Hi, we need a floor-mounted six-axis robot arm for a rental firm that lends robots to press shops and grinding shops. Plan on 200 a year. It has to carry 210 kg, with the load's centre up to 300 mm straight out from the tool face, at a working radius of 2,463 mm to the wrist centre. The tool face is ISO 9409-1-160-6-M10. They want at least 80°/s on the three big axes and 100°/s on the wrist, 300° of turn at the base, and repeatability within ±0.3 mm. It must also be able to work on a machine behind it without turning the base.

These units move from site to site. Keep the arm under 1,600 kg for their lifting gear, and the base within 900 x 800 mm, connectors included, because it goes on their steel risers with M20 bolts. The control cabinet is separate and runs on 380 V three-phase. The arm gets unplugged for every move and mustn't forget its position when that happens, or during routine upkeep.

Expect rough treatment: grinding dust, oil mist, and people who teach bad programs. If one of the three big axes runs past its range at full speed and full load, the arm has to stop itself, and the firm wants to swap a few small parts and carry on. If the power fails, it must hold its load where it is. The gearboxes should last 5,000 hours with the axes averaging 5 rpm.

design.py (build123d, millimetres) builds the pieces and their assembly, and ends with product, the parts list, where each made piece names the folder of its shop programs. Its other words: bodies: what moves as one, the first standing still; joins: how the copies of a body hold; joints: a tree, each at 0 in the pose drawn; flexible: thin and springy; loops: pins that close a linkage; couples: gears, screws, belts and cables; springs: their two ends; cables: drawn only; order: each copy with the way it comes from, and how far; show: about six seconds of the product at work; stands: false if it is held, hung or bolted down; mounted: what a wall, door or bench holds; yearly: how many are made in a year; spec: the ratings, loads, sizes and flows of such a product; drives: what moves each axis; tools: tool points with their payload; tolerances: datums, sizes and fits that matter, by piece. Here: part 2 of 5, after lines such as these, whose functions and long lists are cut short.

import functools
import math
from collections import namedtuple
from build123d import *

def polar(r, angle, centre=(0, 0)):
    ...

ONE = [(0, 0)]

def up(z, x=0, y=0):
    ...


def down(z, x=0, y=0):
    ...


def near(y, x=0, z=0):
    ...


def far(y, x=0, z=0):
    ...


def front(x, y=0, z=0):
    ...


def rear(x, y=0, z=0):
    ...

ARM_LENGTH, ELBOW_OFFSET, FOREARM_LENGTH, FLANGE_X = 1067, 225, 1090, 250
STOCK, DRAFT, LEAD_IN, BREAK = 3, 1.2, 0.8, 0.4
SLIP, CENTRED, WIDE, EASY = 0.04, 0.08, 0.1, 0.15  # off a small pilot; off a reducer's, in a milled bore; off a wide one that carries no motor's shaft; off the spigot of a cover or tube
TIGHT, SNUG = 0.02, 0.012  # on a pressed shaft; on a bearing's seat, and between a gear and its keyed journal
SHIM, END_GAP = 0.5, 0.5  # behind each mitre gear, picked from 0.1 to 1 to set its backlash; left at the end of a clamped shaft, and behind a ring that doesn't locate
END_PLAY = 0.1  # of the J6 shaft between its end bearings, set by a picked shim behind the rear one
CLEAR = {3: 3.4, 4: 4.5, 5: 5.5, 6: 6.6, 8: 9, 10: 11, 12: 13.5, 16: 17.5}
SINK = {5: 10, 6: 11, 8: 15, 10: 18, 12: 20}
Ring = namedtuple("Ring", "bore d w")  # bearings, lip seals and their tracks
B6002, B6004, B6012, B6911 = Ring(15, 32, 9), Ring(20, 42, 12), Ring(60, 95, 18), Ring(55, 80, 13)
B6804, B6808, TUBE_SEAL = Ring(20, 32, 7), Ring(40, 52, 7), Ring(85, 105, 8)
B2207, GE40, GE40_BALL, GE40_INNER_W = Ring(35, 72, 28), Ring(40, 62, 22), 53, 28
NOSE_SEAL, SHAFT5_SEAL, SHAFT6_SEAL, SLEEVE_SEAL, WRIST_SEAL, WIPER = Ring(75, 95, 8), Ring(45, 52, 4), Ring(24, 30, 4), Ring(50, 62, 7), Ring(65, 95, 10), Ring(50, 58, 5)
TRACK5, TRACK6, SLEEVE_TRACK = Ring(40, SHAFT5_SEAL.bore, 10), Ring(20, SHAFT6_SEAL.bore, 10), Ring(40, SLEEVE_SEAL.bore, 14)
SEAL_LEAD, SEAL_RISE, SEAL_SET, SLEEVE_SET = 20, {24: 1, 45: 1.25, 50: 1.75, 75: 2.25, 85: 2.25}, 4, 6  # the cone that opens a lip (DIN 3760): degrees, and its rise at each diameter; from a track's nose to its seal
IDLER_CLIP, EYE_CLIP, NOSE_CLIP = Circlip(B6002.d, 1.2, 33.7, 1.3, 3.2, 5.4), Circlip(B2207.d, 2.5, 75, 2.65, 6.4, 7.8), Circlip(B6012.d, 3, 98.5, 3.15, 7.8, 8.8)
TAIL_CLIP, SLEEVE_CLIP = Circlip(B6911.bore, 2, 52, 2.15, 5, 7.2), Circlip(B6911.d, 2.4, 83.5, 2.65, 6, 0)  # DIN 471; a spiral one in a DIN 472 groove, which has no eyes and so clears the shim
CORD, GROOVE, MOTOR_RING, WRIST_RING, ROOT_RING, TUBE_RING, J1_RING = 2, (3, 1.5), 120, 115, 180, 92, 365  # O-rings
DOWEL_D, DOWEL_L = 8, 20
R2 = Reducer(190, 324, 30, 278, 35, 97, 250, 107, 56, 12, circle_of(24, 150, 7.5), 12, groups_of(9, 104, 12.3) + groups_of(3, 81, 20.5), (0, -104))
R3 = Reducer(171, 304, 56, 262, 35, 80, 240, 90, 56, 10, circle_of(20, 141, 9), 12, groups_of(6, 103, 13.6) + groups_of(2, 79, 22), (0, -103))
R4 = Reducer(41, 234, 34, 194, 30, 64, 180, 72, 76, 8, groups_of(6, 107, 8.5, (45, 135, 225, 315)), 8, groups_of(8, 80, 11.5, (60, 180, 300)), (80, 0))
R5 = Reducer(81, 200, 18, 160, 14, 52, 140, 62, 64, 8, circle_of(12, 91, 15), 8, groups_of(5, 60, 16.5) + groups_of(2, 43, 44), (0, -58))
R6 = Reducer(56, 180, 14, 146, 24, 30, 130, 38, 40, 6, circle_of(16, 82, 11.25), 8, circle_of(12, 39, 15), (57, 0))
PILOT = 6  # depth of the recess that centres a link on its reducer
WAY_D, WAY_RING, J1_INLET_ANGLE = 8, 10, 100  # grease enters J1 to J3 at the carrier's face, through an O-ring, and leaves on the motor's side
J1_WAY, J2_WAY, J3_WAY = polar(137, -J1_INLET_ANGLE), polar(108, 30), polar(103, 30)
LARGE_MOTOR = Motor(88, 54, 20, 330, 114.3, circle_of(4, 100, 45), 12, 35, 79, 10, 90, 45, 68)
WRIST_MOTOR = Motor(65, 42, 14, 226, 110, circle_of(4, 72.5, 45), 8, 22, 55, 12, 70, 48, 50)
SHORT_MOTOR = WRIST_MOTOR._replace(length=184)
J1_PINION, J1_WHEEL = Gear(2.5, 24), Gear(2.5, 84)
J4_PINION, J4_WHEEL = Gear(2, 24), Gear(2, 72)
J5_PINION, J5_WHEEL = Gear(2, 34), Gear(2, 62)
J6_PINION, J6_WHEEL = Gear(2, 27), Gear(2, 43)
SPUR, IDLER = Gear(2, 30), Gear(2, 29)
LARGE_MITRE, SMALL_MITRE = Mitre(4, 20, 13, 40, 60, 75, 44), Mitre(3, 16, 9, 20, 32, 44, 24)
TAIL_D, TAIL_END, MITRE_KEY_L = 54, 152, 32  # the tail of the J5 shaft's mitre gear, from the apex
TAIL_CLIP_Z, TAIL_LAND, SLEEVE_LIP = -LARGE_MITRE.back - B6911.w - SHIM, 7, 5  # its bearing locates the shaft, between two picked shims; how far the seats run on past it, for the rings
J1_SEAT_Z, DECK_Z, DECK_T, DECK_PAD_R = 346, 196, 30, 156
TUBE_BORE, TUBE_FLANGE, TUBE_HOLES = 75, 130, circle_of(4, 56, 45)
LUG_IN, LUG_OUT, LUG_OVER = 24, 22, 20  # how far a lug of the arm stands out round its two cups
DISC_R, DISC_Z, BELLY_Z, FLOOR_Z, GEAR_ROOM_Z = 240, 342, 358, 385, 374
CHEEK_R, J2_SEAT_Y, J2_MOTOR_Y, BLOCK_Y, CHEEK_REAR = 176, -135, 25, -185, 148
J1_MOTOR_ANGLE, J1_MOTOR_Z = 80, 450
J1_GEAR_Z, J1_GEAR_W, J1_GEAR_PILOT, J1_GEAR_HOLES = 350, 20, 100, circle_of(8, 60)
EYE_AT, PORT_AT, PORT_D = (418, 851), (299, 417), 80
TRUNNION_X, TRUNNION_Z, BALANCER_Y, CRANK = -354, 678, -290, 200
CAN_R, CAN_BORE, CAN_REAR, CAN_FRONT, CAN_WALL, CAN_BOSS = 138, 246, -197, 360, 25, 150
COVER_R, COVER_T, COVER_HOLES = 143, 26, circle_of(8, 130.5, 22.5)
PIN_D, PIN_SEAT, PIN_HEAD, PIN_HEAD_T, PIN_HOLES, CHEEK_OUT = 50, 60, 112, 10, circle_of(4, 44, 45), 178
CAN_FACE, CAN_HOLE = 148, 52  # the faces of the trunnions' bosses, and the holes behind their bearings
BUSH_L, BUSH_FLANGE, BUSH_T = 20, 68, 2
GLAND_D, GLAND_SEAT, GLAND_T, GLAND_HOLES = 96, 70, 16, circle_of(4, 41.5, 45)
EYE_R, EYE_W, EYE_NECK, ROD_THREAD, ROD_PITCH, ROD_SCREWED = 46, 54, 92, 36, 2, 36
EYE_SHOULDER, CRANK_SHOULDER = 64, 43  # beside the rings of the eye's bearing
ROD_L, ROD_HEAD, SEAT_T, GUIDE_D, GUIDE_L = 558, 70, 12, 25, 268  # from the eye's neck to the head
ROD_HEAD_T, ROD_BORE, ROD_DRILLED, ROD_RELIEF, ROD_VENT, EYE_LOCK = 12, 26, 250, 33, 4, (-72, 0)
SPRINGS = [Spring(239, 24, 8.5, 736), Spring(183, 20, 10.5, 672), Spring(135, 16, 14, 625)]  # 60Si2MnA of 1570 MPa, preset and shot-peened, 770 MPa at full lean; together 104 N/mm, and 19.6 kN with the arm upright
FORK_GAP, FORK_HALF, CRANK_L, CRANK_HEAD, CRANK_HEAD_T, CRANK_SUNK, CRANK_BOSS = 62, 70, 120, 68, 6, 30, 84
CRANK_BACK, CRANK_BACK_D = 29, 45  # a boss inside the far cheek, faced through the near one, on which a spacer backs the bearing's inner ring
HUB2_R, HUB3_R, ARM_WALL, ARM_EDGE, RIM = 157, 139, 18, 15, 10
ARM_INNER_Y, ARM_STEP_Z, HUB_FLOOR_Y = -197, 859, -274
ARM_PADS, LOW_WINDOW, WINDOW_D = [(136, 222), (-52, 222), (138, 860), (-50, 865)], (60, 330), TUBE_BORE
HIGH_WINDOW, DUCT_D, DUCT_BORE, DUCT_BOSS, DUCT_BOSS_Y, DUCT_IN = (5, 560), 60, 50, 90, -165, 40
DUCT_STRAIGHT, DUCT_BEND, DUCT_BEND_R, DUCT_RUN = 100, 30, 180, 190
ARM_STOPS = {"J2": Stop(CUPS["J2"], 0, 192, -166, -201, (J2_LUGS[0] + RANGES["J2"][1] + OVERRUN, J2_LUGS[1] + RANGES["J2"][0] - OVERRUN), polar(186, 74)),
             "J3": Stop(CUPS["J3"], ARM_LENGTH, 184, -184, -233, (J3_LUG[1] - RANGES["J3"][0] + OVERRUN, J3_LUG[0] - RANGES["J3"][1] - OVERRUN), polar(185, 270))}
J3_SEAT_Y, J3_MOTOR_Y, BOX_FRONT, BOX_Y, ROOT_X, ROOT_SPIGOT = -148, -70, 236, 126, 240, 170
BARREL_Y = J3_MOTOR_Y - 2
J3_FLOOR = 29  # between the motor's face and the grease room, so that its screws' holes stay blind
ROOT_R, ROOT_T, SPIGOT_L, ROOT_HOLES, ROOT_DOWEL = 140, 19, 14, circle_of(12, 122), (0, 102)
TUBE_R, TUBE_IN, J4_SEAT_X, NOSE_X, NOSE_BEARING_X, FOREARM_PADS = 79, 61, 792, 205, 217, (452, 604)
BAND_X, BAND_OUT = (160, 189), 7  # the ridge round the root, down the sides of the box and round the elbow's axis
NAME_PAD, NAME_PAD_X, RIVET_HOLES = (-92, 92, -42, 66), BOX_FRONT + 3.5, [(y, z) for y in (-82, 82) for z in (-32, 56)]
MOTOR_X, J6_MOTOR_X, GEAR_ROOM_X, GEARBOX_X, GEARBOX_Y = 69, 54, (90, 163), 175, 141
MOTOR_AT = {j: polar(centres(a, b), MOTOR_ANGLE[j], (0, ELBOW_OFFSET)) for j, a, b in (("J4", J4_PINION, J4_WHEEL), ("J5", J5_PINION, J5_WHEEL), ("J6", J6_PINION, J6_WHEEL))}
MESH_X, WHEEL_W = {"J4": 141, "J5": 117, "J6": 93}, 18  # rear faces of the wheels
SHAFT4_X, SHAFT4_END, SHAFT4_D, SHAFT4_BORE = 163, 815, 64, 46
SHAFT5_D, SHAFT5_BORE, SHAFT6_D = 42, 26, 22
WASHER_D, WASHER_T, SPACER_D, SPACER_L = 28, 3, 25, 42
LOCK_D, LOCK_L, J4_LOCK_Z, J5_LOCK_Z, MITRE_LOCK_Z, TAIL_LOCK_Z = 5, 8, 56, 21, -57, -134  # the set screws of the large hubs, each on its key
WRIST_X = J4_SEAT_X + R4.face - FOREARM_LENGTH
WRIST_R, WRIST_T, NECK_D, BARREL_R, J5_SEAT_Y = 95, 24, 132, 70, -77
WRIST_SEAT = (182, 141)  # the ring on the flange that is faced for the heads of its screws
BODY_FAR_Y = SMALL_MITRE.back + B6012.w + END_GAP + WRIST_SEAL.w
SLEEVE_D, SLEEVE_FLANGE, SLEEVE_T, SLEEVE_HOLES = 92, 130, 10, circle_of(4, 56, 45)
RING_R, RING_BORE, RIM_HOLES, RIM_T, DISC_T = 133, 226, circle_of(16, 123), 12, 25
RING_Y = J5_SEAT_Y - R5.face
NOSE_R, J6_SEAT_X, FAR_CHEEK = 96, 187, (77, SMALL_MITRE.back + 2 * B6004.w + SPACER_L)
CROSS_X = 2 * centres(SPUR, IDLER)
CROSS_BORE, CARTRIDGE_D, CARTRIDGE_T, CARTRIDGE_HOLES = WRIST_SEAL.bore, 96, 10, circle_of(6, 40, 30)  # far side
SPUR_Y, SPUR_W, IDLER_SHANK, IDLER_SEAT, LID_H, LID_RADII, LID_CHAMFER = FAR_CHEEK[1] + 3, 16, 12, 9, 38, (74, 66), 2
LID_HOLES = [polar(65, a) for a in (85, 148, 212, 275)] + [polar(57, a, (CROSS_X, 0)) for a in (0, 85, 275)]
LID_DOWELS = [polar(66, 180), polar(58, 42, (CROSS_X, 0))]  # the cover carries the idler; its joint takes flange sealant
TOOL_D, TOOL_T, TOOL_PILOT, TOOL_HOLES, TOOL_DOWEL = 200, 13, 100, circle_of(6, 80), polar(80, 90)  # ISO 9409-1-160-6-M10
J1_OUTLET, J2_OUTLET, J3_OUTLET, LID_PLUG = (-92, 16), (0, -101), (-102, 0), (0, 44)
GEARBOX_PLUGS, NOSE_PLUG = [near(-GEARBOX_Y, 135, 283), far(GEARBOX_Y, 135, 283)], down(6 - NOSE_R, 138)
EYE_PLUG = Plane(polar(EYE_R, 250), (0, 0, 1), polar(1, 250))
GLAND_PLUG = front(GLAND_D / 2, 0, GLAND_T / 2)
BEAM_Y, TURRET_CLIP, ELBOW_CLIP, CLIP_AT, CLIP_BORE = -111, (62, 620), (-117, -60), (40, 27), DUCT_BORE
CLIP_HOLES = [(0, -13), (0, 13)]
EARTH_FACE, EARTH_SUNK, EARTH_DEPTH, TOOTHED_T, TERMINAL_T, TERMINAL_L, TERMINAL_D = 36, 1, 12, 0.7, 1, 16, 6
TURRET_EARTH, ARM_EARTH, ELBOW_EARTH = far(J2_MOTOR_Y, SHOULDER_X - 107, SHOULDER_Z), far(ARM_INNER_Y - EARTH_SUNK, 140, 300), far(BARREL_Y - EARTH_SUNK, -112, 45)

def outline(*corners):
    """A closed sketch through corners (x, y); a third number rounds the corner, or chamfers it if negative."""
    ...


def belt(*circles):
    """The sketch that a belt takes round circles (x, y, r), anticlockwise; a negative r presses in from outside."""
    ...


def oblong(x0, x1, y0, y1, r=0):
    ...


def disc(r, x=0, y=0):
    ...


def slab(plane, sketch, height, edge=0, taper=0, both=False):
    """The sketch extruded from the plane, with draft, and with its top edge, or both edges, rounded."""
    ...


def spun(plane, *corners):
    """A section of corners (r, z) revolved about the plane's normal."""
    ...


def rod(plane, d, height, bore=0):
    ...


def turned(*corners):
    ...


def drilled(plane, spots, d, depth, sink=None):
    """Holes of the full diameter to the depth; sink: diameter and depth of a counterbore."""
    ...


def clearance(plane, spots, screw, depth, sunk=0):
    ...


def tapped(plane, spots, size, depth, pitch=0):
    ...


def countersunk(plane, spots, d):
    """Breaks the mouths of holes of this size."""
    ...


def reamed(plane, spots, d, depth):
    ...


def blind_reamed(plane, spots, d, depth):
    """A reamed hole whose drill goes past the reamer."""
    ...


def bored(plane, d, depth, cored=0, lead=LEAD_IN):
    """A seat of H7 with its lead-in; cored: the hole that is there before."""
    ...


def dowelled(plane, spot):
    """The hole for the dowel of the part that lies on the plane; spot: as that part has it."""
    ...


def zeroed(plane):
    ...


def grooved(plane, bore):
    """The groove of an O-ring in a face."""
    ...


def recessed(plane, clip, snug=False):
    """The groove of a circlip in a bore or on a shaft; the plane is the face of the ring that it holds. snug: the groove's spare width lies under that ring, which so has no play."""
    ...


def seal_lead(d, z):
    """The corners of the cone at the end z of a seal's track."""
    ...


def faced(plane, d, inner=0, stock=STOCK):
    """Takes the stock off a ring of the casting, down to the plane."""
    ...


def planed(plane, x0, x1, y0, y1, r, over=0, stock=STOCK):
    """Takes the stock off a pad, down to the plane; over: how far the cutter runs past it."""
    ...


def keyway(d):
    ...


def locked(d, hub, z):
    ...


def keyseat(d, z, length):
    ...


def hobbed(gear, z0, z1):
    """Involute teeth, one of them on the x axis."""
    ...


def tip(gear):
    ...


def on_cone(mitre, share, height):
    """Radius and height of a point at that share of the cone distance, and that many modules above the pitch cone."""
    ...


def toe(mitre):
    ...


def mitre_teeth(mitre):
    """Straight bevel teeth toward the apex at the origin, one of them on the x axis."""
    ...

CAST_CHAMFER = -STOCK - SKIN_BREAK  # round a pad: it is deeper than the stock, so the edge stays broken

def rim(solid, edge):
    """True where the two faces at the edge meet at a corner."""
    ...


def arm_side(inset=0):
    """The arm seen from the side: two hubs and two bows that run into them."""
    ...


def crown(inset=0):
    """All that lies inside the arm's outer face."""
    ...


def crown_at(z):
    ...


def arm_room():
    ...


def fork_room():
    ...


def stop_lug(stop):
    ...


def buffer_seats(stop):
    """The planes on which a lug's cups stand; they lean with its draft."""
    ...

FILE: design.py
@functools.cache
def arm_body():
    seat3 = J3_SEAT_Y - R3.face + PILOT
    with BuildPart() as arm:
        side = Face(arm_side())
        outer = (slab(near(BALANCER_Y), side, 170, taper=DRAFT) & crown()).solid()
        add(outer.fillet(ARM_EDGE, outer.faces().sort_by(SortBy.AREA)[-2:].sort_by(Axis.Y)[0].edges()))
        inner = slab(near(BALANCER_Y), side, BALANCER_Y - ARM_INNER_Y, taper=DRAFT)
        inner = (inner - slab(front(-300), outline((ARM_INNER_Y + 10, ARM_STEP_Z - 42), (-150, 1300), (seat3 + STOCK, 1300), (seat3 + STOCK, ARM_STEP_Z + 16, 30)), 600)).solid()
        add(inner)
        lug = belt((-CRANK, 0, 52), (-70, 0, 96))
        add([slab(near(BALANCER_Y), lug, h, 4, DRAFT) for h in (FORK_HALF + 2, -FORK_HALF - 2)])
        add(slab(far(BALANCER_Y, -CRANK), disc(24), CRANK_BOSS, 3, DRAFT))
        add([stop_lug(stop) for stop in ARM_STOPS.values()])
        add(slab(far(ARM_INNER_Y - 4, *HIGH_WINDOW), disc(DUCT_BOSS / 2), DUCT_BOSS_Y - ARM_INNER_Y + 4, 3, DRAFT))
        add([slab(Pos(x, 0, 0) * crown_at(z).offset(-16), disc(23), 21, 3, DRAFT) for x, z in ARM_PADS])
    return arm.part


@functools.cache
def arm_casting():
    seat2 = J2_SEAT_Y - R2.face + PILOT
    with BuildPart() as arm:
        add(arm_body())
        add([arm_room(), fork_room()], mode=Mode.SUBTRACT)
        add([slab(near(HUB_FLOOR_Y, 0, z), disc(r), 6, 1.5) for z, r in ((0, 66), (ARM_LENGTH, 64))])
        add(spun(far(seat2 + STOCK), (0, 0), (R2.body / 2 + 4, 0, 3), (R2.body / 2 + 6, 50), (0, 50)), mode=Mode.SUBTRACT)
    return arm.part


def make_lower_arm():
    with BuildPart() as arm:
        add(arm_casting())
        for reducer, seat, z, out, inlet in ((R2, J2_SEAT_Y, 0, R2.body + 2, J2_WAY), (R3, J3_SEAT_Y, ARM_LENGTH, 2 * HUB3_R + 6, J3_WAY)):
            face = seat - reducer.face
            faced(far(face + PILOT, 0, z), out)
            bored(far(face + PILOT, 0, z), reducer.out, PILOT)
            faced(near(HUB_FLOOR_Y, 0, z), reducer.out - 12, 136)
            clearance(near(HUB_FLOOR_Y, 0, z), reducer.out_holes, reducer.out_screw, face - HUB_FLOOR_Y)
            dowelled(far(face, 0, z), reducer.dowel)
            tapped(near(HUB_FLOOR_Y, 0, z), [inlet], 10, 10, 1)
            drilled(near(HUB_FLOOR_Y, 0, z), [inlet], WAY_D, face - HUB_FLOOR_Y + 0.5)
        faced(near(BALANCER_Y - FORK_HALF, -CRANK), 82)
        faced(near(BALANCER_Y + CRANK_BACK, -CRANK), CRANK_BACK_D + 3)
        reamed(near(BALANCER_Y - FORK_HALF, -CRANK), ONE, PIN_D, FORK_HALF - FORK_GAP / 2 + 2)
        reamed(near(BALANCER_Y - FORK_HALF, -CRANK), ONE, B2207.bore, CRANK_L + 1)
        tapped(far(BALANCER_Y + CRANK_BOSS, -CRANK), ONE, 12, FORK_HALF + CRANK_BOSS - CRANK_L - 4)
        bored(far(DUCT_BOSS_Y, *HIGH_WINDOW), DUCT_D + 2 * EASY, DUCT_IN, DUCT_BORE)
        faced(ARM_EARTH, EARTH_FACE, stock=EARTH_SUNK)
        tapped(ARM_EARTH, ONE, 6, EARTH_DEPTH)
        for stop in ARM_STOPS.values():
            for seat in buffer_seats(stop):
                tapped(seat, ONE, 8, 15)
            zeroed(far(stop.y + LUG_OVER, stop.zero[0], stop.z + stop.zero[1]))
    return arm.part


def gear_plan(wall=0):
    circles = [(*MOTOR_AT["J5"], 44), (*MOTOR_AT["J4"], 44), (0, ELBOW_OFFSET, 84), (*MOTOR_AT["J6"], 38), (0, ELBOW_OFFSET + 0.01, 84)]
    return belt(*[(y, z, r + wall) for y, z, r in circles])


def gear_room():
    """The room of the wrist's spur gears, with the motors' holes."""
    room = slab(front(GEAR_ROOM_X[0]), gear_plan(), GEAR_ROOM_X[1] - GEAR_ROOM_X[0], 3, both=True)
    holes = [rod(front(40, *at), d, 60) for at, d in ((MOTOR_AT["J4"], 78), (MOTOR_AT["J5"], 78), (MOTOR_AT["J6"], 66))]
    return room.fuse(*holes, rod(front(150, 0, ELBOW_OFFSET), ROOT_SPIGOT - 2 * STOCK, 120), slab(front(150, *MOTOR_AT["J4"]), disc(20), 24, 4), slab(rear(GEAR_ROOM_X[0] + 2, 0, ELBOW_OFFSET), disc(17.5), 11, 4))


def elbow_rooms():
    """The cored rooms between the two gear rooms: open to the box, and on the far side of the reducer's barrel."""
    box = slab(near(BOX_Y - 18), oblong(116, BOX_FRONT - 32, 70, 204, 10), 2 * BOX_Y - 36, 8, both=True)
    barrel = slab(near(BARREL_Y + 8), outline((8, 136, 4), (146, 60, 8), (146, 196, 8), (84, 196, 8)), 66, 3)
    lug = slab(near(-120), outline((110, 136, 6), (135, 112, 6), (151, 125, 6), (148, 160, 10), (120, 160, 6)), 64, 4)
    walls = [slab(front(GEAR_ROOM_X[0] - 20), gear_plan(15), GEAR_ROOM_X[1] - GEAR_ROOM_X[0] + 35), rod(front(GEAR_ROOM_X[1], 0, ELBOW_OFFSET), ROOT_SPIGOT + 26, 80), rod(near(BARREL_Y), R3.d - 6, 100)]
    return box.fuse(barrel, lug).cut(*walls)


@functools.cache
def elbow_casting():
    with BuildPart() as elbow:
        box = outline((BOX_FRONT, -64, 3), (BOX_FRONT, ELBOW_OFFSET), (100, ELBOW_OFFSET), (100, -102, 8), (34, -131, 4), (42, -149, 4))
        add(slab(near(BOX_Y), box, 2 * BOX_Y, 3, both=True))
        inside, outside = BAND_X
        band = outline((inside, ELBOW_OFFSET), (inside, -inside, inside), (-10, -inside), (-10, -outside), (outside, -outside, outside), (outside, ELBOW_OFFSET))
        add(slab(near(BOX_Y + BAND_OUT), box & band, 2 * (BOX_Y + BAND_OUT), 3, both=True))
        add(slab(front(BAND_X[0], 0, ELBOW_OFFSET), disc(133 + BAND_OUT), BAND_X[1] - BAND_X[0], 3))
        add(slab(near(BOX_Y + 5), outline((90, -96), (BOX_FRONT - 16, -48, 12), (BOX_FRONT - 16, 84, 12), (90, 84)), BOX_Y + 5 - BARREL_Y) - slab(near(BOX_Y + 6), oblong(60, 300, -200, 200), 22), mode=Mode.SUBTRACT)
        add(slab(front(BOX_FRONT - 5), oblong(*NAME_PAD, 4), NAME_PAD_X - BOX_FRONT + 5, 2))
        add(slab(front(GEARBOX_X - 10, 0, ELBOW_OFFSET), disc(134), ROOT_X + STOCK - GEARBOX_X + 10))
        gearbox = outline((-GEARBOX_Y, 364, 70), (-GEARBOX_Y, 150, 20), (-60, 96, 20), (60, 96, 20), (GEARBOX_Y, 150, 20), (GEARBOX_Y, 364, 70))
        add(slab(front(GEAR_ROOM_X[0] - 4), gearbox, GEARBOX_X - GEAR_ROOM_X[0] + 4, 6))
        add(slab(rear(GEAR_ROOM_X[0]), oblong(-137, 137, -367, -ELBOW_OFFSET + 2, 10), GEAR_ROOM_X[0] - MOTOR_X + STOCK, 2, both=True))
        add(slab(rear(105), oblong(-46, 94, -ELBOW_OFFSET, -91, 8), 105 - J6_MOTOR_X + STOCK))
        plate = belt((164, 252, 8), (102, 248, 8), (-72, 286, -120), (3, 0, 168))
        add(slab(near(-135), plate, -135 - J3_SEAT_Y + STOCK, 4))
        add(slab(near(BARREL_Y), belt((0, 0, 162), (150, 70, 16), (150, 200, 16), (80, 200, 16)), 66, 3, both=True))
        add([rod(near(J3_MOTOR_Y + STOCK, *at), d, 10) for d, at in ((136, (0, 0)), *[(26, hole) for hole in LARGE_MOTOR.holes])])
        add(slab(near(-140), outline((88, 136, 3), (134, 92, 3), (168, 118, 4), (164, 176, 30), (112, 176, 20)), 62, 2.5))
        add(slab(near(-140, 137, 226), oblong(-29, 29, -12, 12, 6), 15, 2))
        add(slab(up(340, 205, -28), disc(21), 34, 2))
        add([slab(up(330, 104, y), disc(15), 36, 2) for y in (-108, 108)])
        add([gear_room(), elbow_rooms()], mode=Mode.SUBTRACT)
        seat, deep = near(J3_SEAT_Y), J3_MOTOR_Y - J3_SEAT_Y
        add(spun(seat, (0, 10), (R3.body / 2 - STOCK, 10), (R3.body / 2 - STOCK, -R3.back - 6), (118, -R3.back - 6), (116, J3_FLOOR - deep, 6), (54, J3_FLOOR - deep), (54, -deep - 10), (0, -deep - 10)), mode=Mode.SUBTRACT)
    return elbow.part


def make_elbow_housing():
    with BuildPart() as elbow:
        add(elbow_casting())
        faced(near(J3_SEAT_Y), R3.d + 4, R3.body - 10)
        bored(near(J3_SEAT_Y), R3.body, R3.back + 3, R3.body - 2 * STOCK)
        tapped(near(J3_SEAT_Y), R3.case_holes, R3.case_screw, 20)
        tapped(near(-155, 137, 226), [(-18, 0), (18, 0)], 6, 10)
        faced(far(J3_MOTOR_Y), 140, 100)
        for hole in LARGE_MOTOR.holes:
            faced(far(J3_MOTOR_Y, *hole), 32)
        bored(far(J3_MOTOR_Y), LARGE_MOTOR.spigot, 7, 108)
        grooved(far(J3_MOTOR_Y), MOTOR_RING)
        tapped(far(J3_MOTOR_Y), LARGE_MOTOR.holes, LARGE_MOTOR.screw, 19)
        root = front(ROOT_X, 0, ELBOW_OFFSET)
        faced(root, 2 * ROOT_R, ROOT_SPIGOT - 10)
        bored(root, ROOT_SPIGOT, 18, ROOT_SPIGOT - 2 * STOCK, 1.5)
        grooved(root, ROOT_RING)
        tapped(root, ROOT_HOLES, 12, 24)
        reamed(root, [ROOT_DOWEL], DOWEL_D, DOWEL_L / 2 + 1)
        for joint, (y, z) in MOTOR_AT.items():
            face, half = rear(J6_MOTOR_X if joint == "J6" else MOTOR_X, y, z), WRIST_MOTOR.half + (7 if joint == "J6" else 1)
            planed(face, -half, half, -half, half, 6)
            bored(face, WRIST_MOTOR.spigot, 7, 66)
            grooved(face, WRIST_RING)
            tapped(face, WRIST_MOTOR.holes, WRIST_MOTOR.screw, 14)
        for face in GEARBOX_PLUGS:
            tapped(face, ONE, 10, 10, 1)
            drilled(face, ONE, 6, 34)
        tapped(far(BARREL_Y), [J3_OUTLET], 10, J3_FLOOR, 1)
        tapped(far(BARREL_Y, *ELBOW_CLIP), CLIP_HOLES, 8, 14)
        faced(ELBOW_EARTH, EARTH_FACE, stock=EARTH_SUNK)
        tapped(ELBOW_EARTH, ONE, 6, EARTH_DEPTH)
        drilled(front(NAME_PAD_X), RIVET_HOLES, 3, 6)
        zeroed(down(-168, 0, J3_SEAT_Y + 6))
    return elbow.part


def forearm_casting():
    bell, root = R4.d / 2, ROOT_X + ROOT_T
    with BuildPart() as forearm:
        add(spun(Plane.XY, (38, NOSE_X - STOCK), (59, NOSE_X - STOCK, 3), (61, ROOT_X - SPIGOT_L, 4), (ROOT_SPIGOT / 2 + STOCK, ROOT_X - SPIGOT_L), (ROOT_SPIGOT / 2 + STOCK, ROOT_X - STOCK),
                 (ROOT_R, ROOT_X - STOCK, CAST_CHAMFER), (ROOT_R, root, 2), (103, root, 6), (TUBE_R, 345, 4), (TUBE_R, 716, 4), (bell, 756, 10), (bell, J4_SEAT_X + STOCK),
                 (R4.body / 2 - STOCK, J4_SEAT_X + STOCK), (R4.body / 2 - STOCK, J4_SEAT_X - R4.back - 3, 3), (TUBE_IN, 722, 20), (TUBE_IN, 340, 30), (76, 268, 12), (38, 242, 6)))
        add([slab(Plane((0, TUBE_R - 12, z), (0, 0, 1), (0, 1, 0)), disc(21), 17, 2) for z in FOREARM_PADS])
        add([Rot(0, 0, a) * slab(up(root - 2), oblong(-13, 13, 88, 110, 3), 20, 2) for a in (0, 180)])
    return forearm.part


def make_forearm():
    with BuildPart() as forearm:
        add(forearm_casting())
        spigot = (ROOT_SPIGOT - WIDE) / 2
        faced(down(NOSE_X), 130)
        bored(down(NOSE_X), B6012.d - SNUG, NOSE_BEARING_X + B6012.w - NOSE_X, 76)
        bored(down(NOSE_BEARING_X + B6012.w), B6012.d - 9, 45, 76, 0)
        recessed(down(NOSE_BEARING_X), NOSE_CLIP)
        faced(down(ROOT_X), 2 * ROOT_R + 4, 2 * spigot, SPIGOT_L)
        faced(up(J4_SEAT_X), R4.d + 4, R4.body - 10)
        bored(up(J4_SEAT_X), R4.body, R4.back + 2, R4.body - 2 * STOCK)
        clearance(up(ROOT_X + ROOT_T), ROOT_HOLES, 12, ROOT_T)
        dowelled(down(ROOT_X), ROOT_DOWEL)
        tapped(up(J4_SEAT_X), R4.case_holes, R4.case_screw, 19)
        zeroed(front(R4.d / 2, 0, J4_SEAT_X - 16))
    return forearm.part


def wrist_room():
    room = slab(near(36), disc(56), 98, 5, both=True)
    return room.fuse(spun(front(WRIST_X - 20), (0, 0), (SLEEVE_D / 2 - STOCK, 0), (SLEEVE_D / 2 - STOCK, 56), (SLEEVE_D / 2 + 3, 62), (SLEEVE_D / 2 + 3, -WRIST_X - 50), (45.5, -WRIST_X - 40), (45.5, -WRIST_X), (0, -WRIST_X)),
                     rod(far(0), B6012.d - 10, 90), rod(near(0), 112, 70), rod(near(J5_SEAT_Y + R5.back - 1), R5.body - 2 * STOCK, 40))


@functools.cache
def wrist_body_casting():
    rear_x = WRIST_X - PILOT - STOCK
    with BuildPart() as body:
        add(spun(front(0), (0, rear_x), (WRIST_R, rear_x), (WRIST_R, WRIST_X + WRIST_T, 3), (NECK_D / 2, WRIST_X + WRIST_T, 3), (NECK_D / 2, -40), (50, -20), (0, -20)))
        add(rod(front(WRIST_X + WRIST_T - 1), WRIST_SEAT[0], STOCK + 1, WRIST_SEAT[1]))
        add(slab(near(BODY_FAR_Y + STOCK), disc(BARREL_R), BODY_FAR_Y + STOCK + 65, 5, both=True))
        add(slab(near(-52), disc(R5.d / 2), -52 - J5_SEAT_Y + STOCK, 3, both=True))
        add(wrist_room(), mode=Mode.SUBTRACT)
    return body.part


def make_wrist_body():
    with BuildPart() as body:
        add(wrist_body_casting())
        faced(rear(WRIST_X - PILOT), 2 * WRIST_R + 4, 80)
        bored(rear(WRIST_X - PILOT), R4.out, PILOT, 80)
        bored(rear(WRIST_X), SLEEVE_FLANGE + 2, SLEEVE_T + 0.5, 80, 0)
        bored(rear(WRIST_X + SLEEVE_T + 0.5), SLEEVE_D + 1, 32, SLEEVE_D - 2 * STOCK)
        faced(front(WRIST_X + WRIST_T), WRIST_SEAT[0] + 2, WRIST_SEAT[1] - 2)
        clearance(front(WRIST_X + WRIST_T), R4.out_holes, R4.out_screw, WRIST_T)
        dowelled(rear(WRIST_X), R4.dowel)
        faced(near(J5_SEAT_Y), R5.d + 4, R5.body - 10)
        faced(near(J5_SEAT_Y + R5.back + 2), R5.body - 16, 108)
        bored(near(J5_SEAT_Y), R5.body, R5.back + 2, R5.body - 2 * STOCK)
        tapped(near(J5_SEAT_Y), R5.case_holes, R5.case_screw, 19)
        faced(far(BODY_FAR_Y), 2 * BARREL_R + 4, 40)
        bored(far(BODY_FAR_Y), B6012.d, BODY_FAR_Y - SMALL_MITRE.back + END_GAP, B6012.d - 10)
        tapped(down(-BARREL_R), [(0, 0)], 10, 16, 1)
        zeroed(far(WRIST_R, WRIST_X + 15))
        zeroed(down(-BARREL_R, 0, BODY_FAR_Y - 12))
    return body.part


def lid_plan(inset=0):
    return belt((0, 0, LID_RADII[0] - inset), (CROSS_X, 0, LID_RADII[1] - inset))


@functools.cache
def head_casting():
    inner = J5_SEAT_Y - 4
    with BuildPart() as head:
        add(slab(near(inner), disc(RING_R), inner - RING_Y + STOCK, 2, both=True))
        side = belt((0, 0, RING_R - 1), (150, -50, 24), (150, 50, 24))
        plan = outline((-150, inner - 1), (-150, -127), (132, -127, 45), (168, -74), (168, -20), (60, -20), (60, inner - 1))
        web = (slab(near(0), side, 200) & slab(up(-150), plan, 300)).solid()
        add(web.fillet(9, [e for e in web.edges() if e.center().Y < -100 and rim(web, e) and abs((e % 0.5).Z) < 0.9999]))
        add(spun(front(0), (0, 70), (NOSE_R - 6, 70), (NOSE_R - 6, 152, 2), (NOSE_R, 154, 2), (NOSE_R, J6_SEAT_X + STOCK, CAST_CHAMFER), (0, J6_SEAT_X + STOCK)))
        add(slab(far(30), lid_plan(), FAR_CHEEK[1] + STOCK - 30))
        swing = outline((-200, -200), (185, -200), (BARREL_R + 4, 0, 45), (185, 200), (-200, 200))
        add([slab(far(inner), swing, FAR_CHEEK[0] - inner), slab(far(inner), disc(R5.d / 2 + 4), -48 - inner)], mode=Mode.SUBTRACT)
        add(spun(near(inner + 1), (0, 0), (R5.d / 2 + 3, 0), (R5.d / 2 + 3, 20, 3), (RING_BORE / 2 - STOCK, 28, 3), (RING_BORE / 2 - STOCK, 80), (0, 80)), mode=Mode.SUBTRACT)
        add([rod(far(50), CROSS_BORE - 2 * STOCK, 80), slab(near(120, CROSS_X), disc(CROSS_BORE / 2 - STOCK), 120), slab(near(34, CROSS_X), disc(31.5), 68, 6, both=True),
             rod(front(CROSS_X), 62, 60), rod(front(J6_SEAT_X - R6.back + 2), R6.body - 2 * STOCK, 60)], mode=Mode.SUBTRACT)
        add(slab(near(-16), oblong(CROSS_X + 1, 147, -48, 48, 8), 72, 6, both=True), mode=Mode.SUBTRACT)  # cored
    return head.part

def make_wrist_head():
    with BuildPart() as head:
        add(head_casting())
        faced(near(RING_Y), 2 * RING_R + 4, RING_BORE - 10)
        bored(near(RING_Y), RING_BORE, 10, RING_BORE - 2 * STOCK)
        tapped(near(RING_Y), RIM_HOLES, 8, 17)
        planed(far(FAR_CHEEK[1]), -LID_RADII[0] - 6, CROSS_X + LID_RADII[1] + 6, -LID_RADII[0] - 6, LID_RADII[0] + 6, 10)
        for x, depth in ((0, FAR_CHEEK[1] - FAR_CHEEK[0] - CARTRIDGE_T + 1), (CROSS_X, FAR_CHEEK[1] - CARTRIDGE_T - SMALL_MITRE.back + 2)):
            bored(far(FAR_CHEEK[1], x), CARTRIDGE_D + 1, CARTRIDGE_T, CROSS_BORE - 2 * STOCK, 0)
            bored(far(FAR_CHEEK[1] - CARTRIDGE_T, x), CROSS_BORE, depth, CROSS_BORE - 2 * STOCK)
            tapped(far(FAR_CHEEK[1] - CARTRIDGE_T, x), CARTRIDGE_HOLES, 6, 14)
        tapped(far(FAR_CHEEK[1]), LID_HOLES, 6, 13)
        reamed(far(FAR_CHEEK[1]), LID_DOWELS, DOWEL_D, DOWEL_L / 2 + 1)
        tapped(NOSE_PLUG, ONE, 10, 10, 1)
        drilled(NOSE_PLUG, ONE, 6, 62)
        faced(front(J6_SEAT_X), 2 * NOSE_R + 4, R6.body - 10)
        faced(front(J6_SEAT_X - R6.back - 1), R6.body - 16, 56)
        bored(front(J6_SEAT_X), R6.body, R6.back + 1, R6.body - 2 * STOCK)
        tapped(front(J6_SEAT_X), R6.case_holes, R6.case_screw, 14)
        zeroed(down(-LID_RADII[0], 0, FAR_CHEEK[0] + 9))
        zeroed(down(-NOSE_R, J6_SEAT_X - 11))
    return head.part


def can_room():
    wall = CAN_FRONT - CAN_WALL
    return spun(Plane.XY, (0, CAN_REAR - 60), (CAN_BORE / 2, CAN_REAR - 60), (CAN_BORE / 2, wall, 3), (GLAND_SEAT / 2 - STOCK, wall), (GLAND_SEAT / 2 - STOCK, CAN_FRONT + 60), (0, CAN_FRONT + 60))


def can_casting():
    with BuildPart() as can:
        add(spun(Plane.XY, (0, CAN_REAR - STOCK), (CAN_R, CAN_REAR - STOCK), (CAN_R, CAN_FRONT, 24), (0, CAN_FRONT)))
        add([slab(face, disc(50), CAN_FACE + STOCK - 100, taper=DRAFT) for face in (near(-100), far(100))])
        add(can_room(), mode=Mode.SUBTRACT)
    return can.part


def make_balancer_housing():
    with BuildPart() as can:
        add(can_casting())
        for face in (near(-CAN_FACE), far(CAN_FACE)):
            faced(face, 104)
            bored(face, GE40.d - SNUG, GE40.w)
            bored(face.offset(-GE40.w), CAN_HOLE, 8, lead=0)
        faced(down(CAN_REAR), 2 * CAN_R + 4, CAN_BORE - 6)
        bored(down(CAN_REAR), CAN_BORE + 3, 8, CAN_BORE)
        tapped(down(CAN_REAR), COVER_HOLES, 8, 18)
        bored(up(CAN_FRONT), GLAND_SEAT, CAN_WALL + 1, GLAND_SEAT - 2 * STOCK)
        tapped(up(CAN_FRONT), GLAND_HOLES, 5, 12)
    return can.part


# ======== Turned and milled pieces ========
C, F = -LEAD_IN, -BREAK  # chamfers: a lead-in, and a broken edge


def make_cable_tube():
    length, seat, r = FLOOR_Z + 1 - DECK_Z, (TUBE_SEAL.bore + 1 - EASY) / 2, TUBE_SEAL.bore / 2
    with BuildPart() as tube:
        turned((TUBE_BORE / 2, -10, 3), (TUBE_FLANGE / 2, -10, F), (TUBE_FLANGE / 2, 0, F), (seat, 0), (seat, 38), (r, 40), *seal_lead(TUBE_SEAL.bore, length), (TUBE_BORE / 2, length, 2))
        clearance(down(-10), TUBE_HOLES, 6, 10)
    return tube.part


def make_j1_centre_gear():
    with BuildPart() as gear:
        turned((J1_GEAR_PILOT / 2, 0, C), (tip(J1_WHEEL), 0), (tip(J1_WHEEL), J1_GEAR_W), (J1_GEAR_PILOT / 2, J1_GEAR_W, F))
        clearance(up(J1_GEAR_W), J1_GEAR_HOLES, 6, J1_GEAR_W, 7)
        hobbed(J1_WHEEL, 0, J1_GEAR_W)
    return gear.part


PINION_END = {"J1": J1_MOTOR_Z - J1_GEAR_Z - 1, **{j: MESH_X[j] + WHEEL_W + 1 - (J6_MOTOR_X if j == "J6" else MOTOR_X) for j in MESH_X}}


def pinion(gear, motor, end, hub):
    """A sleeve on the motor's shaft, from its shoulder, with the teeth at its end."""
    bore, teeth = motor.shaft / 2, end - WHEEL_W - 2
    with BuildPart() as sleeve:
        turned((bore, motor.shoulder, C), (hub / 2, motor.shoulder, F), (hub / 2, teeth, 1), (tip(gear), teeth), (tip(gear), end), (bore, end, F))
        keyway(motor.shaft)
        hobbed(gear, teeth, end)
    return sleeve.part


def make_j1_pinion():
    return pinion(J1_PINION, LARGE_MOTOR, PINION_END["J1"], 52)


def make_j4_pinion():
    return pinion(J4_PINION, WRIST_MOTOR, PINION_END["J4"], 38)


def make_j5_pinion():
    return pinion(J5_PINION, WRIST_MOTOR, PINION_END["J5"], 38)


def make_j6_pinion():
    return pinion(J6_PINION, SHORT_MOTOR, PINION_END["J6"], 38)


def end_plate(d, t, screw):
    with BuildPart() as plate:
        turned((CLEAR[screw] / 2, 0), (d / 2, 0, F), (d / 2, t, F), (CLEAR[screw] / 2, t))
    return plate.part


def make_end_washer():
    return end_plate(WASHER_D, WASHER_T, 6)


def make_j1_end_washer():
    return end_plate(42, 4, 10)


def wheel(gear, bore, width, hub, collar, length, recess=0, under=SNUG / 2, track=2, lock=0):
    """A keyed spur wheel; its collar bears on the inner ring of the next bearing. track: the collar's length beyond a hub, long where a seal runs on it."""
    r = (bore - under) / 2
    mouth = [(r, recess, F), (35, recess, 1), (35, 0, F)] if recess else [(r, 0, F)]
    neck = [(hub / 2, width, 1), (hub / 2, length - track, F), (collar / 2, length - track)] if hub else [(collar / 2, width)]
    nose = seal_lead(collar, length) if track > 2 else [(collar / 2, length)]
    with BuildPart() as blank:
        turned(*mouth, (tip(gear), 0), (tip(gear), width), *neck, *nose, (r, length, F))
        keyway(bore)
        hobbed(gear, 0, width)
        if lock:
            locked(bore, hub, lock)
    return blank.part


def make_j4_wheel():
    return wheel(J4_WHEEL, B6012.bore, WHEEL_W, 86, NOSE_SEAL.bore, NOSE_BEARING_X - MESH_X["J4"], SHAFT4_X - MESH_X["J4"], track=NOSE_BEARING_X - NOSE_X + 2, lock=J4_LOCK_Z)


def make_j5_wheel():
    return wheel(J5_WHEEL, B6808.bore, WHEEL_W, 60, LARGE_MITRE.collar, SHAFT4_X - MESH_X["J5"], lock=J5_LOCK_Z)


def make_j6_wheel():
    return wheel(J6_WHEEL, B6804.bore, WHEEL_W, 0, SMALL_MITRE.collar, MESH_X["J5"] - MESH_X["J6"])


def make_transfer_spur():
    return wheel(SPUR, B6004.bore, SPUR_W, 0, SMALL_MITRE.collar, SPUR_Y + SPUR_W - FAR_CHEEK[1], under=0)


IDLER_FLOOR = 3  # the shoulder behind its bearing


def make_idler():
    seat = (B6002.d - TIGHT) / 2  # N7, for a ring that turns under its load
    with BuildPart() as idler:
        turned((14, 0, F), (tip(IDLER), 0), (tip(IDLER), SPUR_W), (seat, SPUR_W, F), (seat, IDLER_FLOOR), (14, IDLER_FLOOR))
        recessed(up(IDLER_FLOOR + B6002.w), IDLER_CLIP)
        hobbed(IDLER, 0, SPUR_W)
    return idler.part


def make_idler_pin():
    with BuildPart() as pin:
        shank, journal, end = (IDLER_SHANK - 0.03) / 2, (B6002.bore + SNUG / 2) / 2, 1 - B6002.w - IDLER_SEAT
        turned((0, end), (shank, end, C), (shank, -B6002.w + 0.2), (journal, -B6002.w + 0.2, F), (journal, 0), (10, 0), (10, 3, F), (0, 3))
        tapped(down(end), ONE, 6, 11)
    return pin.part


def mitre_rim(mitre):
    """From the dish at the toe, over the tips, to the back of the teeth."""
    return [on_cone(mitre, toe(mitre), -1.5), on_cone(mitre, toe(mitre), 1), on_cone(mitre, 1, 1), on_cone(mitre, 1, -1.8)]


def mitre_gear(mitre, lock=0):
    rim_points, bore, seat = mitre_rim(mitre), (mitre.bore - SNUG / 2) / 2, SHIM - mitre.back
    hub = [(mitre.hub / 2, rim_points[-1][1]), (mitre.hub / 2, seat + 1.5, F), (mitre.collar / 2, seat + 1.5), (mitre.collar / 2, seat)]
    with BuildPart() as gear:
        turned((bore, rim_points[0][1], F), *rim_points, *hub, (bore, seat, F))
        keyway(mitre.bore)
        mitre_teeth(mitre)
        if lock:
            locked(mitre.bore, mitre.hub, lock)
    return gear.part


def make_large_mitre_gear():
    return mitre_gear(LARGE_MITRE, MITRE_LOCK_Z)


def make_long_mitre_gear():
    """The J5 shaft's. Its tail runs in the sleeve's bearing, and takes the key where the shaft's wall is full, behind the seats of the J6 shaft's bearings."""
    rim_points, bore, hub, seat = mitre_rim(LARGE_MITRE), (LARGE_MITRE.bore - SNUG / 2) / 2, LARGE_MITRE.hub / 2, SHIM - LARGE_MITRE.back
    journal, step = (B6911.bore + SNUG / 2) / 2, TAIL_CLIP_Z - TAIL_LAND
    with BuildPart() as gear:
        turned((bore, rim_points[0][1], F), *rim_points, (hub, rim_points[-1][1]), (hub, seat, F), (journal, seat), (journal, step, F), (TAIL_D / 2, step), (TAIL_D / 2, -TAIL_END, C), (bore, -TAIL_END, C))
        recessed(down(TAIL_CLIP_Z), TAIL_CLIP, snug=True)
        keyway(LARGE_MITRE.bore)
        mitre_teeth(LARGE_MITRE)
        locked(LARGE_MITRE.bore, TAIL_D, TAIL_LOCK_Z)
    return gear.part


def make_small_mitre_gear():
    return mitre_gear(SMALL_MITRE)


SMALL_TOE = mitre_rim(SMALL_MITRE)[0][1]  # the face on which its end washer lies
SPUR_KEY = (-SPUR_Y - SPUR_W / 2 + 1.5, 14)  # middle and length


def make_mitre_shaft():
    rim_points, seat, end = mitre_rim(SMALL_MITRE), SHIM - SMALL_MITRE.back, END_GAP - SPUR_Y - SPUR_W
    with BuildPart() as shaft:
        turned((0, rim_points[0][1]), *rim_points, (13, rim_points[-1][1], 1), (13, seat), (B6004.bore / 2, seat), (B6004.bore / 2, end, C), (0, end))
        tapped(down(end), [(0, 0)], 6, 15)
        keyseat(B6004.bore, *SPUR_KEY)
        mitre_teeth(SMALL_MITRE)
    return shaft.part


def make_bearing_spacer():
    """Stands between two inner rings, so that a shaft's end screw doesn't pull through the balls."""
    with BuildPart() as spacer:
        turned(((B6004.bore + EASY) / 2, 0), (SPACER_D / 2, 0, F), (SPACER_D / 2, SPACER_L, F), ((B6004.bore + EASY) / 2, SPACER_L))
    return spacer.part


def seal_track(ring):
    """A hardened ring between a shaft's shoulder and its bearing or gear. It goes on before its seal, whose lip then meets no step but this cone."""
    bore = (ring.bore - SNUG) / 2
    with BuildPart() as track:
        turned((bore, 0, F), (ring.d / 2, 0, F), *seal_lead(ring.d, ring.w), (bore, ring.w))
    return track.part


def make_j5_seal_track():
    return seal_track(TRACK5)


def make_j6_seal_track():
    return seal_track(TRACK6)


def make_sleeve_seal_track():
    return seal_track(SLEEVE_TRACK)


# Each shaft from its rear end: its keys (middle, length). Those of the tubes lie beyond the seats inside, over a wall of 2.6 (J4) and 3.1 (J5)
SHAFT4_KEYS = [(36, 32), (SHAFT4_END - SHAFT4_X - 27, 40)]
SHAFT6_X, SMALL_STUB = MESH_X["J6"] + END_GAP, SMALL_MITRE.back - 20 - END_GAP
SHAFT5_L, SHAFT6_L = FOREARM_LENGTH - SMALL_MITRE.back - MESH_X["J5"], FOREARM_LENGTH - SMALL_MITRE.back + SMALL_STUB - SHAFT6_X
SHAFT5_KEYS, SHAFT6_KEYS = [(31, 28), (SHAFT5_L + SMALL_MITRE.back + TAIL_LOCK_Z, MITRE_KEY_L)], [(11.5, 18), (SHAFT6_L - 11.5, 18)]
STACK = 3 * B6804.w + SPACER_L  # behind the J6 shaft's mitre gear: two bearings, a spacer, and a third


def seats_of(stack, gap=0):
    """The steps (diameter, depth) of an end of the J5 shaft, for the J6 shaft's bearings and, behind them, its seal; gap: between the last ring and its shoulder."""
    return [(B6804.d - SNUG / 2, stack + gap), (SHAFT6_SEAL.d, stack + SEAL_SET + SHAFT6_SEAL.w)]


def shaft(d, bore, journal, length, ends, seats, keys):
    """A tube with the seats of the next shaft's bearings, or a bar with tapped ends; it has a ground and keyed journal at each end."""
    r, inside = (journal + SNUG / 2) / 2, []
    for steps in seats:
        inside.append([(steps[0][0] / 2 if steps else bore / 2, 0, F if bore else 0)])
        for (wide, depth), (narrow, _) in zip(steps, [*steps[1:], (bore, 0)]):
            inside[-1] += [(wide / 2, depth), (narrow / 2, depth, -0.3)]
    ahead = [(p[0], length - p[1], *p[2:]) for p in inside[1]]
    with BuildPart() as bar:
        turned(*inside[0][::-1], (r, 0, C), (r, ends[0]), (d / 2, ends[0]), (d / 2, length - ends[1]), (r, length - ends[1]), (r, length, C), *ahead)
        for middle, key_length in keys:
            keyseat(journal, middle, key_length)
        for end in () if bore else (down(0), up(length)):
            tapped(end, ONE, 6, 15)
    return bar.part


def make_j4_shaft():
    ends = (NOSE_BEARING_X + B6012.w - SHAFT4_X, 58)
    seats = [(B6808.d - SNUG / 2, B6808.w + SEAL_SET + SHAFT5_SEAL.w), (TRACK5.d + 3, B6808.w + TRACK5.w + 2)]
    return shaft(SHAFT4_D, SHAFT4_BORE, B6012.bore, SHAFT4_END - SHAFT4_X, ends, (seats, []), SHAFT4_KEYS)


def make_j5_shaft():
    ends = (SHAFT4_X + B6808.w + TRACK5.w - MESH_X["J5"], TAIL_END + SLEEVE_TRACK.w - SMALL_MITRE.back)
    return shaft(SHAFT5_D, SHAFT5_BORE, B6808.bore, SHAFT5_L, ends, (seats_of(B6804.w, END_PLAY), seats_of(STACK)), SHAFT5_KEYS)


def make_j6_shaft():
    return shaft(SHAFT6_D, 0, B6804.bore, SHAFT6_L, (MESH_X["J5"] + B6804.w + SHIM + TRACK6.w - SHAFT6_X, SMALL_STUB + STACK + TRACK6.w), ([], []), SHAFT6_KEYS)


def make_bearing_sleeve():
    end, pilot, seat, room = -LARGE_MITRE.back - WRIST_X, (R4.bore - 4 - SLIP) / 2, (B6911.d - SNUG) / 2, B6911.d / 2 - 3
    mouth = -TAIL_END - WRIST_X - SLEEVE_SET + 1
    floor = mouth - 1 - SLEEVE_SEAL.w
    with BuildPart() as sleeve:
        turned((29, -4, F), (pilot, -4, C), (pilot, 0), (SLEEVE_FLANGE / 2, 0, F), (SLEEVE_FLANGE / 2, SLEEVE_T, F), (SLEEVE_D / 2, SLEEVE_T), (SLEEVE_D / 2, end + SLEEVE_LIP, C),
               (seat, end + SLEEVE_LIP, C), (seat, end - B6911.w), (room, end - B6911.w, F), (room, mouth), (SLEEVE_SEAL.d / 2, mouth, C), (SLEEVE_SEAL.d / 2, floor), (29, floor))
        recessed(up(end), SLEEVE_CLIP, snug=True)
        clearance(up(SLEEVE_T), SLEEVE_HOLES, 6, SLEEVE_T, 6.5)
        drilled(front(SLEEVE_D / 2, 0, TAIL_LOCK_Z - WRIST_X), ONE, 10, SLEEVE_D / 2 - room + 1)  # the way to the mitre gear's set screw
    return sleeve.part


def make_cross_cartridge():
    """The seats of a mitre shaft's two bearings, whose shoulders lie 0.1 closer than the spacer is long.
    The cartridge on J5 is also the head's far journal: its bearing floats in the wrist body, so that the reducer alone locates the head."""
    top, low, r, seat, pilot, journal = FAR_CHEEK[1], SMALL_MITRE.back, (B6004.d - SNUG) / 2, FAR_CHEEK[1] - CARTRIDGE_T, (CROSS_BORE - SLIP) / 2, (B6012.bore + SNUG / 2) / 2
    upper, step = low + B6004.w + SPACER_L - 0.1, low + B6012.w
    with BuildPart() as cartridge:
        turned((r, top, C), (r, upper), (18, upper), (18, low + B6004.w), (r, low + B6004.w), (r, low, C), (journal, low, C), (journal, step),
               (pilot, step, C), (pilot, seat), (CARTRIDGE_D / 2, seat, F), (CARTRIDGE_D / 2, top, F))
        clearance(up(top), CARTRIDGE_HOLES, 6, CARTRIDGE_T, 6.5)
    return cartridge.part


LID_WALL, LID_FLOOR, LID_BOSS, LID_BOSS_Z = 15, 7, 24, SPUR_Y + SPUR_W - 3 - FAR_CHEEK[1]


def make_gear_cover():
    with BuildPart() as lid:
        extrude(lid_plan(), LID_H)
        chamfer(lid.edges().group_by(Axis.Z)[-1], LID_CHAMFER)
        extrude(lid_plan(LID_WALL), LID_H - LID_FLOOR, mode=Mode.SUBTRACT)
        add(rod(up(LID_BOSS_Z, CROSS_X / 2), LID_BOSS, LID_H - LID_FLOOR - LID_BOSS_Z))
        blind_reamed(down(LID_BOSS_Z, CROSS_X / 2), ONE, IDLER_SHANK, IDLER_SEAT)
        clearance(up(LID_H, CROSS_X / 2), ONE, 6, LID_H - LID_BOSS_Z - IDLER_SEAT, 6.5)
        for spot in LID_DOWELS:
            dowelled(down(0), spot)
        clearance(up(LID_H), LID_HOLES, 6, LID_H, 7)
        tapped(up(LID_H), [LID_PLUG], 10, LID_FLOOR + 2, 1)
    return lid.part


def make_side_disc():
    spigot = (RING_BORE - WIDE) / 2
    with BuildPart() as side:
        turned((0, 0), (R5.out / 2, 0), (R5.out / 2, -PILOT, C), (spigot, -PILOT, C), (spigot, 0), (RING_R, 0, F), (RING_R, RIM_T, 2), (97, RIM_T, 6), (82, DISC_T, 6), (0, DISC_T))
        clearance(up(RIM_T), RIM_HOLES, 8, RIM_T)
        clearance(up(DISC_T), R5.out_holes, R5.out_screw, DISC_T)
        dowelled(down(0), R5.dowel)
    return side.part


TOOL_H, TOOL_RECESS = FLANGE_X - J6_SEAT_X - R6.face, 17  # leaves 9 above the screws' heads for the tool's spigot


def make_tool_flange():
    with BuildPart() as flange:
        turned((0, 0), (R6.out / 2, 0), (R6.out / 2, -PILOT, C), (R6.body / 2, -PILOT, F), (R6.body / 2, TOOL_H - TOOL_T, 1), (TOOL_D / 2, TOOL_H - TOOL_T, C), (TOOL_D / 2, TOOL_H, C),
               (TOOL_PILOT / 2, TOOL_H, C), (TOOL_PILOT / 2, TOOL_H - TOOL_RECESS), (0, TOOL_H - TOOL_RECESS))
        clearance(up(TOOL_H - TOOL_RECESS), R6.out_holes, R6.out_screw, TOOL_H - TOOL_RECESS)
        tapped(up(TOOL_H), TOOL_HOLES, 10, TOOL_T + 3)
        reamed(up(TOOL_H), [TOOL_DOWEL], 10, TOOL_T + 1)
        countersunk(up(TOOL_H), [*TOOL_HOLES, TOOL_DOWEL], 10)
        dowelled(down(0), R6.dowel)
        zeroed(near(-TOOL_D / 2, 0, TOOL_H - TOOL_T / 2))
    return flange.part


def make_balancer_cover():
    spigot = (CAN_BORE + 3 - EASY) / 2
    with BuildPart() as cover:
        turned((CLEAR[10] / 2, -COVER_T), (COVER_R, -COVER_T, 3), (COVER_R, 0, 2), (spigot, 0), (spigot, 6, C), (GUIDE_D / 2, 6, C), (GUIDE_D / 2, -12), (CLEAR[10] / 2, -12))
        clearance(down(-COVER_T), COVER_HOLES, 8, COVER_T)
        drilled(down(-COVER_T), [(80, 0)], 6, COVER_T + 7)  # vent
    return cover.part


def make_guide_bar():
    with BuildPart() as bar:
        turned((0, 0), ((GUIDE_D - SLIP) / 2, 0, C), ((GUIDE_D - SLIP) / 2, GUIDE_L, -2), (0, GUIDE_L))
        tapped(down(0), [(0, 0)], 10, 19)
    return bar.part


SEAT_BORE, SEAT_STEP, GUIDE_BUSH = 52, 4, Ring(GUIDE_D, 32, 25)


def make_spring_seat():
    steps = [p for k, s in enumerate(SPRINGS) for p in ((s.outer / 2 - s.wire - 1, SEAT_T + k * SEAT_STEP), (s.outer / 2 - s.wire - 1, SEAT_T + (k + 1) * SEAT_STEP, C))]
    with BuildPart() as seat:
        turned((SEAT_BORE / 2, 0, C), (120, 0, C), (120, SEAT_T, F), *steps, (SEAT_BORE / 2, steps[-1][1], F))
    return seat.part


def make_pull_rod():
    """Hardened and ground where it runs in the gland; its bore is packed with grease, which the guide bar carries to its bush."""
    r, fit, head, end, relief = (PIN_D - 0.06) / 2, (SEAT_BORE + 2 * TIGHT) / 2, -ROD_HEAD_T, ROD_L + ROD_SCREWED, ROD_RELIEF / 2
    seat = SEAT_T + len(SPRINGS) * SEAT_STEP + 2
    with BuildPart() as pull:
        turned((0, ROD_DRILLED + head), (ROD_BORE / 2, ROD_DRILLED + head), (ROD_BORE / 2, GUIDE_BUSH.w + head), (GUIDE_BUSH.d / 2, GUIDE_BUSH.w + head), (GUIDE_BUSH.d / 2, head, C), (ROD_HEAD / 2, head, C), (ROD_HEAD / 2, 0, F),
               (fit, 0), (fit, seat, F), (r, seat), (r, ROD_L, C), (relief, ROD_L), (relief, ROD_L + 4), (ROD_THREAD / 2, ROD_L + 4), (ROD_THREAD / 2, end, -1.5), (0, end))
        drilled(front(r, 0, ROD_DRILLED + head - 6), ONE, ROD_VENT, r - ROD_BORE / 2 + 1)  # lets out the air that the guide bar drives
    return pull.part


def eye_plan():
    return belt((0, 0, EYE_R), (-62, 48, -16), (4 - EYE_NECK, 28, 4), (4 - EYE_NECK, -28, 4), (-62, -48, -16))


def make_rod_eye():
    with BuildPart() as eye:
        extrude(eye_plan(), EYE_W / 2, both=True)
        bored(up(EYE_W / 2), B2207.d - SNUG, (EYE_W + B2207.w) / 2)
        bored(up(-B2207.w / 2), EYE_SHOULDER, (EYE_W - B2207.w) / 2 + 1, lead=0)
        recessed(up(B2207.w / 2), EYE_CLIP)
        tapped(rear(-EYE_NECK), [(0, 0)], ROD_THREAD, ROD_SCREWED + 3, ROD_PITCH)
        tapped(up(EYE_W / 2), [EYE_LOCK], 8, (EYE_W - ROD_THREAD) / 2 + 3)
        tapped(EYE_PLUG, ONE, 10, EYE_R - B2207.d / 2 + 2, 1)  # onto the groove in the bearing's outer ring
    return eye.part


def make_rod_gland():
    body = BUSH_T - CAN_WALL
    with BuildPart() as gland:
        turned((PIN_SEAT / 2, body, C), ((GLAND_SEAT - SLIP) / 2, body, C), ((GLAND_SEAT - SLIP) / 2, 0), (GLAND_D / 2, 0, F), (GLAND_D / 2, GLAND_T, C), (WIPER.d / 2, GLAND_T, F),
               (WIPER.d / 2, GLAND_T - WIPER.w), (26, GLAND_T - WIPER.w), (26, body + BUSH_L + 1), (PIN_SEAT / 2, body + BUSH_L + 1))
        clearance(up(GLAND_T), GLAND_HOLES, 5, GLAND_T, 5.5)
        tapped(GLAND_PLUG, ONE, 10, 10, 1)
        drilled(GLAND_PLUG, ONE, 4, GLAND_D / 2 - 25)  # into the room between bush and wiper
    return gland.part


def make_flanged_bush():
    r, bore = (PIN_SEAT + 3 * TIGHT) / 2, (PIN_D + SLIP) / 2  # the press closes the bore again
    with BuildPart() as bush:
        turned((bore, -BUSH_L, F), (r, -BUSH_L, C), (r, 0), (BUSH_FLANGE / 2, 0), (BUSH_FLANGE / 2, BUSH_T, F), (bore, BUSH_T, F))
    return bush.part


def make_guide_bush():
    r, bore = (GUIDE_BUSH.d + 2.5 * TIGHT) / 2, (GUIDE_D + SLIP) / 2
    with BuildPart() as bush:
        turned((bore, 0, C), (r, 0, F), (r, GUIDE_BUSH.w, C), (bore, GUIDE_BUSH.w, F))
    return bush.part


def make_trunnion_pin():
    shoulder, seat, journal = CAN_FACE + (GE40_INNER_W - GE40.w) / 2 - CHEEK_OUT, (PIN_SEAT - SLIP) / 2, (GE40.bore + SNUG / 2) / 2
    with BuildPart() as pin:
        turned((0, shoulder - GE40_INNER_W), (journal, shoulder - GE40_INNER_W, -1.5), (journal, shoulder), (seat, shoulder, C), (seat, 0), (PIN_HEAD / 2, 0, F), (PIN_HEAD / 2, PIN_HEAD_T, C), (0, PIN_HEAD_T))
        clearance(up(PIN_HEAD_T), PIN_HOLES, 6, PIN_HEAD_T, 6.5)
        tapped(up(PIN_HEAD_T), ONE, 10, 20)  # for a puller
    return pin.part


def make_crank_pin():
    """It slips into both cheeks of the fork. Its screw draws it into the eye's bearing, and clamps the inner ring and the spacer onto the far cheek; the head stays clear of the near one."""
    r, bore, sink = (PIN_D - SLIP) / 2, CLEAR[12] / 2, SINK[12] / 2
    nose, journal, cheek, shoulder = (B2207.bore - SLIP) / 2, (B2207.bore + SNUG) / 2, FORK_GAP / 2 - FORK_HALF, B2207.w / 2 - FORK_HALF
    with BuildPart() as pin:
        turned((bore, -CRANK_L), (nose, -CRANK_L, -1.5), (nose, shoulder - B2207.w - 1), (journal, shoulder - B2207.w - 1), (journal, shoulder), (CRANK_SHOULDER / 2, shoulder, F), (CRANK_SHOULDER / 2, cheek, 2),
               (r, cheek, C), (r, END_GAP), (CRANK_HEAD / 2, END_GAP, F), (CRANK_HEAD / 2, CRANK_HEAD_T, C), (sink, CRANK_HEAD_T, F), (sink, -CRANK_SUNK), (bore, -CRANK_SUNK))
    return pin.part


def make_crank_spacer():
    """Takes the force that draws the pin into the bearing, which so passes no roller. Its collar lies in the eye, which keeps it in line until the pin is in."""
    bore, r, collar, length = (B2207.bore + EASY) / 2, CRANK_SHOULDER / 2, B2207.d / 2 - 1, CRANK_BACK - B2207.w / 2
    with BuildPart() as spacer:
        turned((bore, 0, C), (r, 0, F), (r, 5, 1), (collar, 5, C), (collar, length - 3, F), (r, length - 3, 1), (r, length, C), (bore, length, F))
    return spacer.part


def cap(d, head, height):
    """Pressed onto the knurled head of a pin."""
    grip = (head - 5 * TIGHT) / 2
    with BuildPart() as cup:
        turned((0, height), (grip, height), (grip, 0, F), (d / 2, 0), (d / 2, height + 3, 1.5), (0, height + 3))
    return cup.part


def make_trunnion_cap():
    return cap(124, PIN_HEAD, PIN_HEAD_T)


def make_crank_cap():
    return cap(78, CRANK_HEAD, CRANK_HEAD_T)


def make_port_cap():
    """Closes the core hole of the cheek's foot; its spigot is knurled."""
    r = (PORT_D + 2.5 * TIGHT) / 2
    with BuildPart() as plug:
        turned((0, 0), (r - 5, 0), (r - 5, -14, F), (r, -14, C), (r, 0), (48, 0), (48, 3, 1), (0, 3))
    return plug.part


DUCT_KNEE = polar(DUCT_BEND_R, DUCT_BEND, (-DUCT_BEND_R, DUCT_STRAIGHT))  # where the bend ends


def make_cable_duct():
    with BuildPart() as duct:
        with BuildLine(Plane.XZ):
            Line((0, 0), (0, DUCT_STRAIGHT))
            RadiusArc((0, DUCT_STRAIGHT), DUCT_KNEE, -DUCT_BEND_R)
            Line(DUCT_KNEE, polar(DUCT_RUN, 90 + DUCT_BEND, DUCT_KNEE))
        with BuildSketch():
            Circle(DUCT_D / 2)
            Circle(DUCT_BORE / 2, mode=Mode.SUBTRACT)
        sweep()
    return duct.part
